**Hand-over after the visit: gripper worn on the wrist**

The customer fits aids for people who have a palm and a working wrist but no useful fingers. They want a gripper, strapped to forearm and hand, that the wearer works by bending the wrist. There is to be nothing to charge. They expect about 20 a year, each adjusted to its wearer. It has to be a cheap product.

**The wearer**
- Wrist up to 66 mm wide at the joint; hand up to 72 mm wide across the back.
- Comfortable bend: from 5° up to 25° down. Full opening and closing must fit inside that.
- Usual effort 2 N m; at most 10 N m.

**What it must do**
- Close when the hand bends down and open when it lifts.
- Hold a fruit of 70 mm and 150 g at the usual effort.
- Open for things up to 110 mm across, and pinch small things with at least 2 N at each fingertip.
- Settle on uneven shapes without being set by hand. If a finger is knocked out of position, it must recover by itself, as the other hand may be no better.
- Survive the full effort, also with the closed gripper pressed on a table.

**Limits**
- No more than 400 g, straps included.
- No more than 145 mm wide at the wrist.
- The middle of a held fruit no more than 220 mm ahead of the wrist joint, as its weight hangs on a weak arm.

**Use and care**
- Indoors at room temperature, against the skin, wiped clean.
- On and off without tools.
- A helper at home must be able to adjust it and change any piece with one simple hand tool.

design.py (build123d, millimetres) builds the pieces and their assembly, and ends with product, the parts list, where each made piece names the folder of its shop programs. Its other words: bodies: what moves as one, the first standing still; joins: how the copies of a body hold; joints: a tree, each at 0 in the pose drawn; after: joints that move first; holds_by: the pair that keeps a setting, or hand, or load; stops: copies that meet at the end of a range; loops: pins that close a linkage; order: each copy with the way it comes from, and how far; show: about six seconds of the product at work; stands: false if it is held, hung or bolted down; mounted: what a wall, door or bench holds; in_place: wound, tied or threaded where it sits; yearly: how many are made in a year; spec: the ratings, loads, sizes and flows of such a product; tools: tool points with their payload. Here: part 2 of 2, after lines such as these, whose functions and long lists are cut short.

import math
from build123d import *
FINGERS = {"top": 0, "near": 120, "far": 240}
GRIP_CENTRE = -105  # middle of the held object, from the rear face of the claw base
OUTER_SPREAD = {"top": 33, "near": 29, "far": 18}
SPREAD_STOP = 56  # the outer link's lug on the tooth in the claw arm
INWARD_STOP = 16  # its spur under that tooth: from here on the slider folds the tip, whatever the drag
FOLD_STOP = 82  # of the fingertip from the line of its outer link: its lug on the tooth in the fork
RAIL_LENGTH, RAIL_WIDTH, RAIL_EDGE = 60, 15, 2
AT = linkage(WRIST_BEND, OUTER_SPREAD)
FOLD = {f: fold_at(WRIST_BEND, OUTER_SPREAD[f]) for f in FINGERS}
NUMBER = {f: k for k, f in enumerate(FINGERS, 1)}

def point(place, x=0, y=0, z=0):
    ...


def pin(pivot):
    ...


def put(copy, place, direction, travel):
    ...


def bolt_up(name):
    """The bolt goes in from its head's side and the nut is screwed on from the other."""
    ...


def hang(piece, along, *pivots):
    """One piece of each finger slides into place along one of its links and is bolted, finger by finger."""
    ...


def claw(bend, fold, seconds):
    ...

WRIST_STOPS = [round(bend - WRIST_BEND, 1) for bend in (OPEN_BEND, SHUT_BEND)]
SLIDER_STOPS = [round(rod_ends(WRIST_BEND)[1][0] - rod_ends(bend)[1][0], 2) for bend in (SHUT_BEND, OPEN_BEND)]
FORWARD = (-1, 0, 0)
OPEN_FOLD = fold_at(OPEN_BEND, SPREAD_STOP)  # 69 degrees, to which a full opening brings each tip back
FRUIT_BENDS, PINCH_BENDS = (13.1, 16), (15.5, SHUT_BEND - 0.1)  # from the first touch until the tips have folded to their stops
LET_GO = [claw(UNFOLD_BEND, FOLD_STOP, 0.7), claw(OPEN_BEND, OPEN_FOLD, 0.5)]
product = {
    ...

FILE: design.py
    "stops": [{"joint": "wrist", "at": WRIST_STOPS[0], "between": ["Push rod-1", "Claw base-1"]},
              {"joint": "wrist", "at": WRIST_STOPS[1], "between": ["Fingertip-1", "Fingertip-2"]},
              {"joint": "slider", "at": SLIDER_STOPS[0], "between": ["Fingertip-1", "Fingertip-2"]},
              {"joint": "slider", "at": SLIDER_STOPS[1], "between": ["Push rod-1", "Claw base-1"]},
              *[{"joint": f"{f} spread", "at": a - OUTER_SPREAD[f], "between": [f"Outer link-{NUMBER[f]}", "Claw base-1"]}
                for f in FINGERS for a in (INWARD_STOP, SPREAD_STOP)],
              *[{"joint": f"{f} fold", "at": round(FOLD_STOP - FOLD[f], 2), "between": [f"Fingertip-{NUMBER[f]}", f"Outer link-{NUMBER[f]}"]} for f in FINGERS]],
    "loops": [{"between": ["rod", "slider"], **pin("tail")}, *[{"between": [f"{f} inner", f"{f} tip"], **pin(f"{f} knuckle")} for f in FINGERS]],
    "order": [
        {"put": ["Cuff-1"]},
        put("Hand piece-1", AT["hand"], FORWARD, 30), *bolt_up("near wrist"), *bolt_up("far wrist"),
        put("Push rod-1", AT["rod"], FORWARD, 20), *bolt_up("horn"),
        *[{"put": [f"{name} strap-1"], "in_place": "threaded"} for name in ("Palm", "Wrist", "Forearm")],
        {"group": "slider", "steps": [{"put": ["Slider-1"]}, *hang("Inner link", "inner", "root")]},
        {"group": "claw", "steps": [{"put": ["Claw base-1"]}, *hang("Outer link", "outer", "heel"), put("@slider", AT["base"], FORWARD, 60),
                                    *hang("Fingertip", "outer", "knuckle", "end")]},
        put("@claw", AT["base"], FORWARD, RAIL_LENGTH + 5), *bolt_up("tail"), *bolt_up("far rail"), *bolt_up("near rail"),
    ],
    "show": [claw(FRUIT_BENDS[1], FOLD_STOP, 0.5), *LET_GO, claw(PINCH_BENDS[0], OPEN_FOLD, 1.1), claw(PINCH_BENDS[1], FOLD_STOP, 0.5),
             *LET_GO, claw(FRUIT_BENDS[0], OPEN_FOLD, 1), claw(FRUIT_BENDS[1], FOLD_STOP, 0.5)],
    "tools": [{"on": "Claw base-1", "at": point(AT["base"], GRIP_CENTRE), "payload_kg": 0.15}],
    "stands": False,
    "mounted": ["Cuff-1"],  # strapped to a forearm, not bolted down
    "spec": {
        "grams": 270,
        "loads": [{"joint": "wrist", "newton_metres": 10}],  # an adult wrist's full force; a usual grip takes 2
        "work": [{"drive": "wrist", "by": "hand", "out": "slider", "travel": 22, "newtons": 30}],
    },
}
